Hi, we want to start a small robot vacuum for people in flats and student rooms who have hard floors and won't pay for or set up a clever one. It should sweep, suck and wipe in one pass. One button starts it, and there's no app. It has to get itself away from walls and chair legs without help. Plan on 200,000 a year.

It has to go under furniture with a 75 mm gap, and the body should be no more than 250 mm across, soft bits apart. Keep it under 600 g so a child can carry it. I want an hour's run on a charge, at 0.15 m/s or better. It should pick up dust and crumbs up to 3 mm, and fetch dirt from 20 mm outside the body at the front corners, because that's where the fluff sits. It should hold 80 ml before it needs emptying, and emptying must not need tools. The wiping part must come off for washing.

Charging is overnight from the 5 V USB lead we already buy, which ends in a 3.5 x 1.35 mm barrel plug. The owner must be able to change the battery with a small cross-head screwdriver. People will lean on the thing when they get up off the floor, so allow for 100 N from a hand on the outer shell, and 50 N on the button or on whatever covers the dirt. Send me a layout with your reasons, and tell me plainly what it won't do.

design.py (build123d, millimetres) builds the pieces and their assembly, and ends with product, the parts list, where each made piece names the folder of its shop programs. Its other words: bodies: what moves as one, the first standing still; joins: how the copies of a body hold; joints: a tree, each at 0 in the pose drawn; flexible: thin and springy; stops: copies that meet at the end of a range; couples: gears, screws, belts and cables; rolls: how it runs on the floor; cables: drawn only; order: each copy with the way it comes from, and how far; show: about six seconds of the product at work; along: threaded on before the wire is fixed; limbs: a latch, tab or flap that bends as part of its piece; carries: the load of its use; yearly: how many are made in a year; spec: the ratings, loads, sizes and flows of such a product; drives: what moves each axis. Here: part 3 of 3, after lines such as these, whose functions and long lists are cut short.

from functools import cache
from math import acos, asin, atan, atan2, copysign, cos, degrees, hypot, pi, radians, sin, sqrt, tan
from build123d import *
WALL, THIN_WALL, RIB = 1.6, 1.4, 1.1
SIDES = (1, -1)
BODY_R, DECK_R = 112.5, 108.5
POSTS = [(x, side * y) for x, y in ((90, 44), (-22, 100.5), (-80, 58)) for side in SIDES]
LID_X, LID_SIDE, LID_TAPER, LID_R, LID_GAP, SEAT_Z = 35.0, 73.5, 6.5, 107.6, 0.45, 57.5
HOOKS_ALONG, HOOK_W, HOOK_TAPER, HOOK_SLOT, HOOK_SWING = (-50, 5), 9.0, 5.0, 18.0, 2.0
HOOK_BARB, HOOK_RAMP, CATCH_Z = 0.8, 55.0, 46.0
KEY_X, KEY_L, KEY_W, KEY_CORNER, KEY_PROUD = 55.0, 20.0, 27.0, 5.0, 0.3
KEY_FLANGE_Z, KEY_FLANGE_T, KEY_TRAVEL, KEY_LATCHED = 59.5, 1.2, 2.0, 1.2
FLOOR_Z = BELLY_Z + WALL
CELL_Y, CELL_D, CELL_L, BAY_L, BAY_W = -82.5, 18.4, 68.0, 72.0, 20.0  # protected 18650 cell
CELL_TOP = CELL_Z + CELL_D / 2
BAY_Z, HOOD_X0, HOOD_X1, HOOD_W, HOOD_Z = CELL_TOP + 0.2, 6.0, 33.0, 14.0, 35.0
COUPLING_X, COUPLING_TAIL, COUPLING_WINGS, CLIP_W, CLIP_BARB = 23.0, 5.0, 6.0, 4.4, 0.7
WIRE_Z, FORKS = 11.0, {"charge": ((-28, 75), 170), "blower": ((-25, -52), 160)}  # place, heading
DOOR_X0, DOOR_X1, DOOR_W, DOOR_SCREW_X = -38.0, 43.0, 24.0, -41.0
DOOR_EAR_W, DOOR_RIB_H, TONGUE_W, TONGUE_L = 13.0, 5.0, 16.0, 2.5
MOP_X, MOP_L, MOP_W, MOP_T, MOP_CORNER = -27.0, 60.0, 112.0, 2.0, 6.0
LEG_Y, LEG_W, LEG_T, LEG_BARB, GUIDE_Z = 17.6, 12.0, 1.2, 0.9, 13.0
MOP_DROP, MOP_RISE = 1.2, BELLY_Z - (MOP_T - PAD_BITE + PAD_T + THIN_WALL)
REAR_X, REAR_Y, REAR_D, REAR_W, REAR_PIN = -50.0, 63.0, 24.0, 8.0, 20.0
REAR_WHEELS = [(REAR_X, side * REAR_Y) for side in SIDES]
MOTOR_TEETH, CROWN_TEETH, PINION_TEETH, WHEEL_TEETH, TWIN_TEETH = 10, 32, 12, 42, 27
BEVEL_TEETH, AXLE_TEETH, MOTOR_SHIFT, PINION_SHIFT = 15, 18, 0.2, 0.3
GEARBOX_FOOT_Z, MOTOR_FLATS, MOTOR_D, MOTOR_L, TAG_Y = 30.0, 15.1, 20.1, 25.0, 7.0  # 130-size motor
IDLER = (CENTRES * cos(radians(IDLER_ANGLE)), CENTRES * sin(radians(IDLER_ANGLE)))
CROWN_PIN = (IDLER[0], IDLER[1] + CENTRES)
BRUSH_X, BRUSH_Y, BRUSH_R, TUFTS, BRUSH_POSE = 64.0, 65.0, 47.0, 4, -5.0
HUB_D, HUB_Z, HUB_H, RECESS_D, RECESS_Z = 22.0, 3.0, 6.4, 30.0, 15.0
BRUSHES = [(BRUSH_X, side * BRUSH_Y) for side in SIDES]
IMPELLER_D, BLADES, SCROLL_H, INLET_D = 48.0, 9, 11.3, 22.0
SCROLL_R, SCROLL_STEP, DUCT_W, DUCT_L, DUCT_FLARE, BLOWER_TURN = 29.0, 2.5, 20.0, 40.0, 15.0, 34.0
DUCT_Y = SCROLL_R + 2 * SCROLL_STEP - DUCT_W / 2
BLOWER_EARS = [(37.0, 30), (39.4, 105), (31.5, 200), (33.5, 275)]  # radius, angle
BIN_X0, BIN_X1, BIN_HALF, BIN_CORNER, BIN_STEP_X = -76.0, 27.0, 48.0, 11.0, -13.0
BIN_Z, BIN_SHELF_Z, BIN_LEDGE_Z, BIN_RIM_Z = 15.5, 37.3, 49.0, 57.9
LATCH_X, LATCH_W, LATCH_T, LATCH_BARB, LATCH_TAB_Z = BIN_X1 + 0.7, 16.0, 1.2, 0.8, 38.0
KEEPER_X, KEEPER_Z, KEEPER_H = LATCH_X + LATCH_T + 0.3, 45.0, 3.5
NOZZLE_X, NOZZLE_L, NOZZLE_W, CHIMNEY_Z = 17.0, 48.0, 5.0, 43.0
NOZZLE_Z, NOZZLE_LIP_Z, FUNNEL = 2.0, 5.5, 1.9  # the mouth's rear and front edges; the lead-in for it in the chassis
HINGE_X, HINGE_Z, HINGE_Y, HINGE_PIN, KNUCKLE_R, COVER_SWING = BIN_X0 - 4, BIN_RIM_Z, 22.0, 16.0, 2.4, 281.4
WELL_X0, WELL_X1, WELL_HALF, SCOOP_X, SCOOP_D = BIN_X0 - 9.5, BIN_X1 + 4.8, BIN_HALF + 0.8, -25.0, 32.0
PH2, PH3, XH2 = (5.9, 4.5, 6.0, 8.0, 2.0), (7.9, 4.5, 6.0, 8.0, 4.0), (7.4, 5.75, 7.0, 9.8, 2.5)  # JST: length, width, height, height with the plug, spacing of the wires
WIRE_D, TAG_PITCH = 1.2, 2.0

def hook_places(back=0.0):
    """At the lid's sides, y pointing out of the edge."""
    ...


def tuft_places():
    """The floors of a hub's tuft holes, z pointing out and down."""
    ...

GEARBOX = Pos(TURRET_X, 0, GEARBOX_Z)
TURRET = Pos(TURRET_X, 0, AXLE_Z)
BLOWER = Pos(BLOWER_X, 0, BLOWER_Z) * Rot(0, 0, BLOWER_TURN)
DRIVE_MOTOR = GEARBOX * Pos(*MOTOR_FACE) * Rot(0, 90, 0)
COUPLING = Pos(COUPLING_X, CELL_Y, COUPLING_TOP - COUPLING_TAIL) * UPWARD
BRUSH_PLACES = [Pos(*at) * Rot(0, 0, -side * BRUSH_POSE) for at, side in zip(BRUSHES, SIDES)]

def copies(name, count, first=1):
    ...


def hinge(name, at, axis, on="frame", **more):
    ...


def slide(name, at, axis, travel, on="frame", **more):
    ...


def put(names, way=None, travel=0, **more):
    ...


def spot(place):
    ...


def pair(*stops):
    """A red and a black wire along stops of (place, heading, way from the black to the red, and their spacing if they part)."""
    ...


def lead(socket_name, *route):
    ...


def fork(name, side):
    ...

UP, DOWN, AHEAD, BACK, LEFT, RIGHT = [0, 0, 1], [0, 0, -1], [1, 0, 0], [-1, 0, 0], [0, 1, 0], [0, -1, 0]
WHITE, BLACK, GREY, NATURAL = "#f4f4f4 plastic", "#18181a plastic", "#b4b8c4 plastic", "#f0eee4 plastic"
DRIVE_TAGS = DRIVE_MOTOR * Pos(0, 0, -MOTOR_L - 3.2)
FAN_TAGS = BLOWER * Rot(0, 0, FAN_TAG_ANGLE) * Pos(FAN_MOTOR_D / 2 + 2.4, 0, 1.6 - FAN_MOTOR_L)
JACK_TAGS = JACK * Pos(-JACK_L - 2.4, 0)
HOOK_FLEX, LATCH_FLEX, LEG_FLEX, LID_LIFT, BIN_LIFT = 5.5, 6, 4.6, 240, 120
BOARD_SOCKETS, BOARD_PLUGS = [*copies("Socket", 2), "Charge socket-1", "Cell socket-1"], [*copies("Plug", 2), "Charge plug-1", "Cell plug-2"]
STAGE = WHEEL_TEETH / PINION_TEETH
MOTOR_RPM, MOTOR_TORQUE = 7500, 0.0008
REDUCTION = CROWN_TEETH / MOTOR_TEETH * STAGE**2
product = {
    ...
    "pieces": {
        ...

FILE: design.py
        **{name: {"bought": sold_as, "material": "PA6", "finish": NATURAL, "grams": grams} for name, sold_as, grams in (
            ("Socket", "JST PH header B2B-PH-K, 2 A", 0.15), ("Plug", "JST PH plug PHR-2, 2 A", 0.1),
            ("Charge socket", "JST PH header B3B-PH-K, 2 A", 0.2), ("Charge plug", "JST PH plug PHR-3, 2 A", 0.15),
            ("Cell socket", "JST XH header B2B-XH-A, 3 A", 0.25), ("Cell plug", "JST XH plug XHP-2, 3 A", 0.2),
            ("Cell coupling", "XH 2.5 in-line socket with wings, 2 ways, 3 A", 0.45))},
        "Charging jack": {"bought": "DC jack socket 3.5 x 1.35 with ears, 5 V 1 A", "material": "PA6", "finish": BLACK, "grams": 1.2},
    },
    "bodies": {
        "frame": ["Chassis-1"],
        "swivel": ["Turret-1", "Turret cap-1", *copies("Turret screw", 2)],
        "drive wheels": ["Drive axle-1", "Axle pinion-1", *copies("Drive hub", 2), *copies("Drive tyre", 2)],
        "output": ["Output shaft-1", "Output gear-1", "Bevel gear-1", "Pulley gear-1"],
        "idler": ["Idler gear-1"],
        "compound": ["Compound gear-1"],
        "crown": ["Crown gear-1"],
        "rotor": ["Drive rotor-1", "Motor pinion-1"],
        "left brush": ["Brush spindle-1", "Brush pulley-1", "Brush hub-1", *copies("Tuft", TUFTS)],
        "right brush": ["Brush spindle-2", "Brush pulley-2", "Brush hub-2", *copies("Tuft", TUFTS, TUFTS + 1)],
        "left wheel": ["Rear hub-1", "Rear tyre-1"],
        "right wheel": ["Rear hub-2", "Rear tyre-2"],
        "impeller": ["Fan rotor-1", "Impeller-1"],
        "key": ["Key-1", "Switch plunger-1"],
        "lid": ["Lid-1"],
        "bin": ["Bin-1", "Filter cloth-1", "Filter frame-1", *copies("Hinge pin", 2)],
        "bin cover": ["Bin cover-1"],
        "mop plate": ["Mop plate-1", *copies("Hook pad", 2)],
        "mop": ["Mop-1"],
    },
    "joins": [
        ["Motor pinion-1", "Drive rotor-1", "press"], ["Impeller-1", "Fan rotor-1", "press"],  # on knurls that are drawn plain
        *[[name, "Output shaft-1", "press"] for name in ("Output gear-1", "Bevel gear-1", "Pulley gear-1")],
        *[[name, "Gearbox base-1", "press"] for name in ("Crown pin-1", "Compound pin-1")],
        *[[name, "Drive axle-1", "press"] for name in ("Axle pinion-1", *copies("Drive hub", 2))],
        *[[f"{a}-{k}", f"{b}-{k}", "press"] for k in (1, 2) for a, b in (("Drive tyre", "Drive hub"), ("Rear tyre", "Rear hub"), ("Brush pulley", "Brush spindle"))],
        *[[f"Brush hub-{k}", f"Brush spindle-{k}", "snap"] for k in (1, 2)],
        *[[name, f"Brush hub-{k // TUFTS + 1}", "press"] for k, name in enumerate(copies("Tuft", 2 * TUFTS))],  # anchored by their staples
        *[[name, "Chassis-1", "snap"] for name in (*copies("Wheel pin", 2), "Cell coupling-1")],
        *[[name, "Mop plate-1", "glue"] for name in copies("Hook pad", 2)],
        *[[name, "Bin-1", "press"] for name in copies("Hinge pin", 2)],
        ["Filter cloth-1", "Filter frame-1", "glue"], ["Inlet seal-1", "Blower scroll-1", "glue"],
        ["Key-1", "Switch plunger-1", "press"],  # only a light push fit: its flange under the shell keeps it on
        *[[name, "Board-1", "solder"] for name in ("Switch-1", *BOARD_SOCKETS)],
        *[[*names, "press"] for names in zip(BOARD_PLUGS, BOARD_SOCKETS)], ["Cell plug-1", "Cell coupling-1", "press"],  # held by their contacts and a small detent
    ],
    "joints": [
        # The bevel pair is a differential: running straight, the angles of output and swivel cancel and the wheels turn; stalled, the shaft takes the turret round.
        # The turret turns in the chassis, held by friction alone; its swivel is counted from the output shaft
        hinge("output", spot(GEARBOX), UP),
        hinge("swivel", spot(TURRET), UP, on="output"),
        hinge("drive wheels", spot(TURRET), LEFT, on="swivel"),
        hinge("idler", spot(GEARBOX * Pos(*IDLER)), UP),
        hinge("compound", spot(GEARBOX * Pos(*IDLER)), UP),
        hinge("crown", spot(GEARBOX * Pos(*CROWN_PIN)), UP),
        hinge("rotor", spot(DRIVE_MOTOR), AHEAD),
        *[hinge(name, (*at, RECESS_Z), UP) for name, at in zip(("left brush", "right brush"), BRUSHES)],
        *[hinge(name, (*at, REAR_D / 2), LEFT) for name, at in zip(("left wheel", "right wheel"), REAR_WHEELS)],
        hinge("impeller", spot(BLOWER), UP),
        slide("key", (KEY_X, 0, KEY_FLANGE_Z), DOWN, [0, KEY_TRAVEL], holds_by=["Switch-1", "Switch plunger-1"]),
        slide("lid", (SCOOP_X, 0, SEAT_Z), UP, [0, LID_LIFT], comes_out=True, holds_by="hand", after={name: HOOK_FLEX for name in copies("hook", 4)}),
        slide("bin", (SCOOP_X, 0, BIN_SHELF_Z), UP, [0, BIN_LIFT], comes_out=True, holds_by="hand", after={"lid": LID_LIFT}),
        hinge("bin cover", (HINGE_X, 0, HINGE_Z), RIGHT, on="bin", range=[0, COVER_SWING], after={"lid": LID_LIFT, "bin": BIN_LIFT, "latch": LATCH_FLEX}),
        # The floor carries the mop and its plate, which press on it with 0.15 N dry and 0.25 N damp.
        slide("mop plate", (MOP_X, 0, FLOOR_Z), UP, [-MOP_DROP, MOP_RISE], holds_by="load", lifted=True),
        slide("mop", (MOP_X, 0, 0), DOWN, [0, 20], on="mop plate", loose=True),
    ],
    "limbs": [{"name": "latch", "of": "Bin cover-1", "box": [[BIN_X1 - 1, -LATCH_W, LATCH_TAB_Z - 1], [KEEPER_X + 2, LATCH_W, BIN_RIM_Z - 0.5]], "at": [LATCH_X + LATCH_T / 2, 0, BIN_RIM_Z], "axis": LEFT, "range": [0, LATCH_FLEX]},
              *[{"name": name, "of": "Lid-1", "box": [[at.position.X - HOOK_W, at.position.Y - 4, CATCH_Z - 4], [at.position.X + HOOK_W, at.position.Y + 4, SEAT_Z - 0.3]],
                 "at": spot(at * Pos(0, -THIN_WALL / 2, SEAT_Z)), "axis": [round(v, 4) for v in -at.x_axis.direction], "range": [0, HOOK_FLEX]} for name, at in zip(copies("hook", 4), hook_places())],
              *[{"name": name, "of": "Mop plate-1", "box": [[-LEG_W, side * LEG_Y - 3, WALL + 0.3], [LEG_W, side * LEG_Y + 3, GUIDE_Z + 3]],
                 "at": [MOP_X, side * (LEG_Y - LEG_T / 2), MOP_T + WALL], "axis": [side, 0, 0], "range": [0, LEG_FLEX]} for name, side in zip(copies("leg", 2), SIDES)]],
    "stops": [{"joint": "key", "at": 0, "between": ["Key-1", "Top shell-1"]}, {"joint": "key", "at": KEY_TRAVEL, "between": ["Switch plunger-1", "Switch-1"]},
              {"joint": "bin cover", "at": COVER_SWING, "between": ["Bin cover-1", "Bin-1"]},
              {"joint": "mop plate", "at": -MOP_DROP, "between": ["leg-1", "Chassis-1"]}, {"joint": "mop plate", "at": MOP_RISE, "between": ["Mop plate-1", "Chassis-1"]}],
    "couples": [
        {"follows": "drive wheels", "drive": "swivel", "ratio": -BEVEL_TEETH / AXLE_TEETH, "between": ["Axle pinion-1", "Bevel gear-1"]},
        {"follows": "compound", "drive": "output", "ratio": -STAGE, "between": ["Compound gear-1", "Output gear-1"]},
        {"follows": "crown", "drive": "compound", "ratio": -STAGE, "between": ["Crown gear-1", "Compound gear-1"]},
        {"follows": "rotor", "drive": "crown", "ratio": -CROWN_TEETH / MOTOR_TEETH, "between": ["Motor pinion-1", "Crown gear-1"]},
        {"follows": "idler", "drive": "output", "ratio": -1, "between": ["Idler gear-1", "Pulley gear-1"]},
        {"follows": "left brush", "drive": "idler", "between": ["Brush pulley-1", "Idler gear-1"], "belt": "Left belt-1"},
        {"follows": "right brush", "drive": "output", "between": ["Brush pulley-2", "Pulley gear-1"], "belt": "Right belt-1"},
    ],
    "drives": [
        # The output shaft's rating is shared by the wheels and both brushes. Both motors only run or stand: there is no controller.
        {"joint": "output", "by": ["Drive motor-1", "Drive rotor-1"], "rated": round(MOTOR_TORQUE * REDUCTION * 0.7, 3), "peak": 0.06, "speed": round(6 * MOTOR_RPM / REDUCTION)},
        {"joint": "impeller", "by": ["Fan motor-1", "Fan rotor-1"], "rated": 0.0006, "peak": 0.003, "speed": 48000},
    ],
    "rolls": {"along": AHEAD, "wheels": [["drive wheels", "Drive tyre-1", "Drive tyre-2"], ["left wheel", "Rear tyre-1"], ["right wheel", "Rear tyre-2"]], "driven_by": "drive wheels"},
    # Rails: 5 V 0.4 A from the charging jack to the board's charger (socket J2); 3.7 V, 0.7 A running and 2.2 A for the instant of the start, from the cell (BT1) through the board's fuse.
    # The key's switch works the transistor that feeds both motors, each through its own resettable fuse: drive motor 0.45 A, 1.2 A stalled (J1), blower motor 0.23 A, 0.95 A stalled (J3).
    # A flat cell, a stalled drive or the charging plug switches both off until the key is pressed anew. There are no sensors, brakes or encoders.
    "cables": [
        *lead("drive", ((41, -6, 56.5), LEFT, AHEAD), ((41, 17, 53), (0, 1, -0.5), (1, 1, 0), 3), (spot(DRIVE_TAGS), DOWN, LEFT, 2 * TAG_Y)),
        *lead("charge", ((36.5, 4, 53.5), LEFT, AHEAD), ((36, 34, 52), (0, 1, -0.1), AHEAD), ((37, 52, 38), (-0.1, 0.3, -1), AHEAD), ((22, 64, WIRE_Z), (-1, 0.3, -0.1), LEFT),
              fork("charge", 1), (spot(JACK_TAGS), JACK_TAGS.x_axis.direction, -JACK_TAGS.y_axis.direction, TAG_PITCH)),
        *lead("blower", ((39, -34, 59), RIGHT, AHEAD), ((37, -56, 38), (-0.1, -0.2, -1), AHEAD), ((20, -60, WIRE_Z), (-1, 0, -0.1), RIGHT), fork("blower", -1),
              (spot(FAN_TAGS), -FAN_TAGS.x_axis.direction, -FAN_TAGS.y_axis.direction, TAG_PITCH)),
        # The cell's lead is laid from above, ready made; the cell's own short lead folds into the hood.
        *lead("cell", ((42.5, -42, 56), (0.2, -1, 0), AHEAD), ((43, -70, 54), (-0.1, -1, 0), AHEAD), ((32, CELL_Y, 54), BACK, RIGHT), (spot(COUPLING * Pos(0, 0, 1 - COUPLING_TAIL)), DOWN, RIGHT, XH2[4])),
        *pair((spot(COUPLING * Pos(0, 0, XH2[3] - 1)), DOWN, RIGHT, XH2[4]), ((HOOD_X1 - 2, CELL_Y, CELL_TOP), (1, 0, -0.4), RIGHT)),
    ],
    "order": [
        put("Chassis-1"),
        put("Scraper-1", UP, 50), put("Scraper clamp-1", UP, 50), put(copies("Clamp screw", 3), UP, 50),
        *[step for k in (1, 2) for step in (
            {"group": f"rear wheel {k}", "steps": [put(f"Rear hub-{k}"), put(f"Rear tyre-{k}", LEFT, 12), put(f"Wheel pin-{k}", LEFT, 25)]}, put(f"@rear wheel {k}", DOWN, 30))],
        {"group": "gearbox", "steps": [
            put("Gearbox base-1"), put(["Crown pin-1", "Compound pin-1"], UP, 20), put("Crown gear-1", UP, 20),
            {"group": "output", "steps": [put("Output shaft-1"), put("Output gear-1", UP, 25)]}, put("@output", UP, 35),
            put("Compound gear-1", UP, 25),
            {"group": "drive motor", "steps": [put(["Drive motor-1", "Drive rotor-1"]), put("Motor pinion-1", AHEAD, 12)]}, put("@drive motor", UP, 25),
            put("Gearbox lid-1", UP, 25), put(copies("Case screw", 3), UP, 20), put("Pulley gear-1", UP, 15), put("Idler gear-1", UP, 15), put("Idler screw-1", UP, 15)]},
        put("@gearbox", UP, 45), put(copies("Gearbox screw", 3), UP, 30),
        put("Turret-1", DOWN, 30), put("Bevel gear-1", DOWN, 20),
        {"group": "axle", "steps": [put("Drive axle-1"), put("Axle pinion-1", RIGHT, 30), put("Drive hub-1", LEFT, 12), put("Drive hub-2", RIGHT, 12), put("Drive tyre-1", LEFT, 12), put("Drive tyre-2", RIGHT, 12)]},
        put("@axle", DOWN, 25), put("Turret cap-1", DOWN, 20), put(copies("Turret screw", 2), DOWN, 20),
        {"group": "board", "steps": [put("Board-1"), put(["Switch-1", "Switch plunger-1"], UP, 10), put(BOARD_SOCKETS, UP, 10)]},
        put("@board", UP, 20), put(copies("Board screw", 2), UP, 20),
        put(copies("Brush spindle", 2), DOWN, 50), put(copies("Brush pulley", 2), UP, 20), put(["Left belt-1", "Right belt-1"], in_place="wound"),  # stretched over their pulleys
        {"group": "blower", "steps": [put("Blower base-1"), put(["Fan motor-1", "Fan rotor-1"], DOWN, 20), put(copies("Motor screw", 2), UP, 15), put("Impeller-1", UP, 15)]},
        put("@blower", UP, 45), put("Blower scroll-1", UP, 30), put(copies("Blower screw", len(BLOWER_EARS)), UP, 30), put("Inlet seal-1", UP, 15),
        put("Charging jack-1", UP, 20), put(copies("Jack screw", 2), UP, 20),
        put("Cell coupling-1", UP, 20), put(BOARD_PLUGS, UP, 15), put("Key-1", UP, 15),
        put("Top shell-1", UP, 65), put(copies("Shell screw", len(POSTS)), DOWN, 50),
        put("Cell plug-1", DOWN, 40), put("Cell-1", DOWN, 30),
        put("Battery door-1", path=[[-TONGUE_L, 0, -0.2], [0, 0, -15]], turn={"at": [DOOR_X1 + 0.2, CELL_Y, FLOOR_Z], "axis": RIGHT, "angle": 6}), put("Door screw-1", DOWN, 15),
        {"group": "bin", "steps": [
            put("Bin-1"), {"group": "filter", "steps": [put("Filter frame-1"), put("Filter cloth-1", DOWN, 10)]}, put("@filter", UP, 15),
            put("Bin cover-1", UP, 20, turn={"at": [HINGE_X, 0, HINGE_Z], "axis": RIGHT, "angle": 20}), put("Hinge pin-1", LEFT, 20), put("Hinge pin-2", RIGHT, 20)]},
        put("@bin", UP, 70), put("Lid-1", UP, 25),

        *[step for k in (1, 2) for step in (
            {"group": f"brush {k}", "steps": [put(f"Brush hub-{k}"), *[put(name, [round(v, 4) for v in (BRUSH_PLACES[k - 1] * hole).z_axis.direction], 12) for name, hole in zip(copies("Tuft", TUFTS, (k - 1) * TUFTS + 1), tuft_places())]]},
            put(f"@brush {k}", DOWN, 20))],
        {"group": "mop plate", "steps": [put("Mop plate-1"), put(copies("Hook pad", 2), DOWN, 10)]}, put("@mop plate", DOWN, 20), put("Mop-1", DOWN, 10),
    ],
    "show": [
        {"move": {"key": KEY_TRAVEL}, "seconds": 0.2}, {"move": {"key": KEY_LATCHED}, "seconds": 0.2},
        {"move": {"output": 720, "swivel": -720, "impeller": 4800}, "seconds": 1.4, "steady": True},
        {"move": {"output": 1080, "impeller": 7200}, "seconds": 0.7, "steady": True},
        {"move": {"output": 1800, "swivel": -1440, "impeller": 12000}, "seconds": 1.4, "steady": True},
        {"move": {"key": KEY_TRAVEL}, "seconds": 0.2}, {"move": {"key": 0}, "seconds": 0.2},
        {"move": {name: HOOK_FLEX for name in copies("hook", 4)}, "seconds": 0.1}, {"move": {"lid": LID_LIFT / 2}, "seconds": 0.8}, {"move": {"bin": BIN_LIFT / 2}, "seconds": 0.8},
    ],
    "carries": [{"on": ["Bin-1"], "newtons": 0.5}],  # a full load of dust
    "spec": {
        "size": [2 * BODY_R, 2 * BODY_R, 65], "volts": 3.7, "watts": 2.6, "run_hours": 1,
        "grams": 520,  # an estimate
        "loads": [{"on": "Top shell-1", "newtons": 100, "way": DOWN, "at": [0, -88, 61.3]}, {"on": "Lid-1", "newtons": 50, "way": DOWN, "at": [SCOOP_X, 0, 64.8]}, {"joint": "key", "newtons": 50}],  # a hand leans on it
        "flows": [{"of": "air", "bar": 0.003, "in": [NOZZLE_X, 0, NOZZLE_LIP_Z + 1], "out": spot(BLOWER * Pos(2 - DUCT_L, DUCT_Y, SCROLL_H / 2)), "bore": 4}],
    },
}
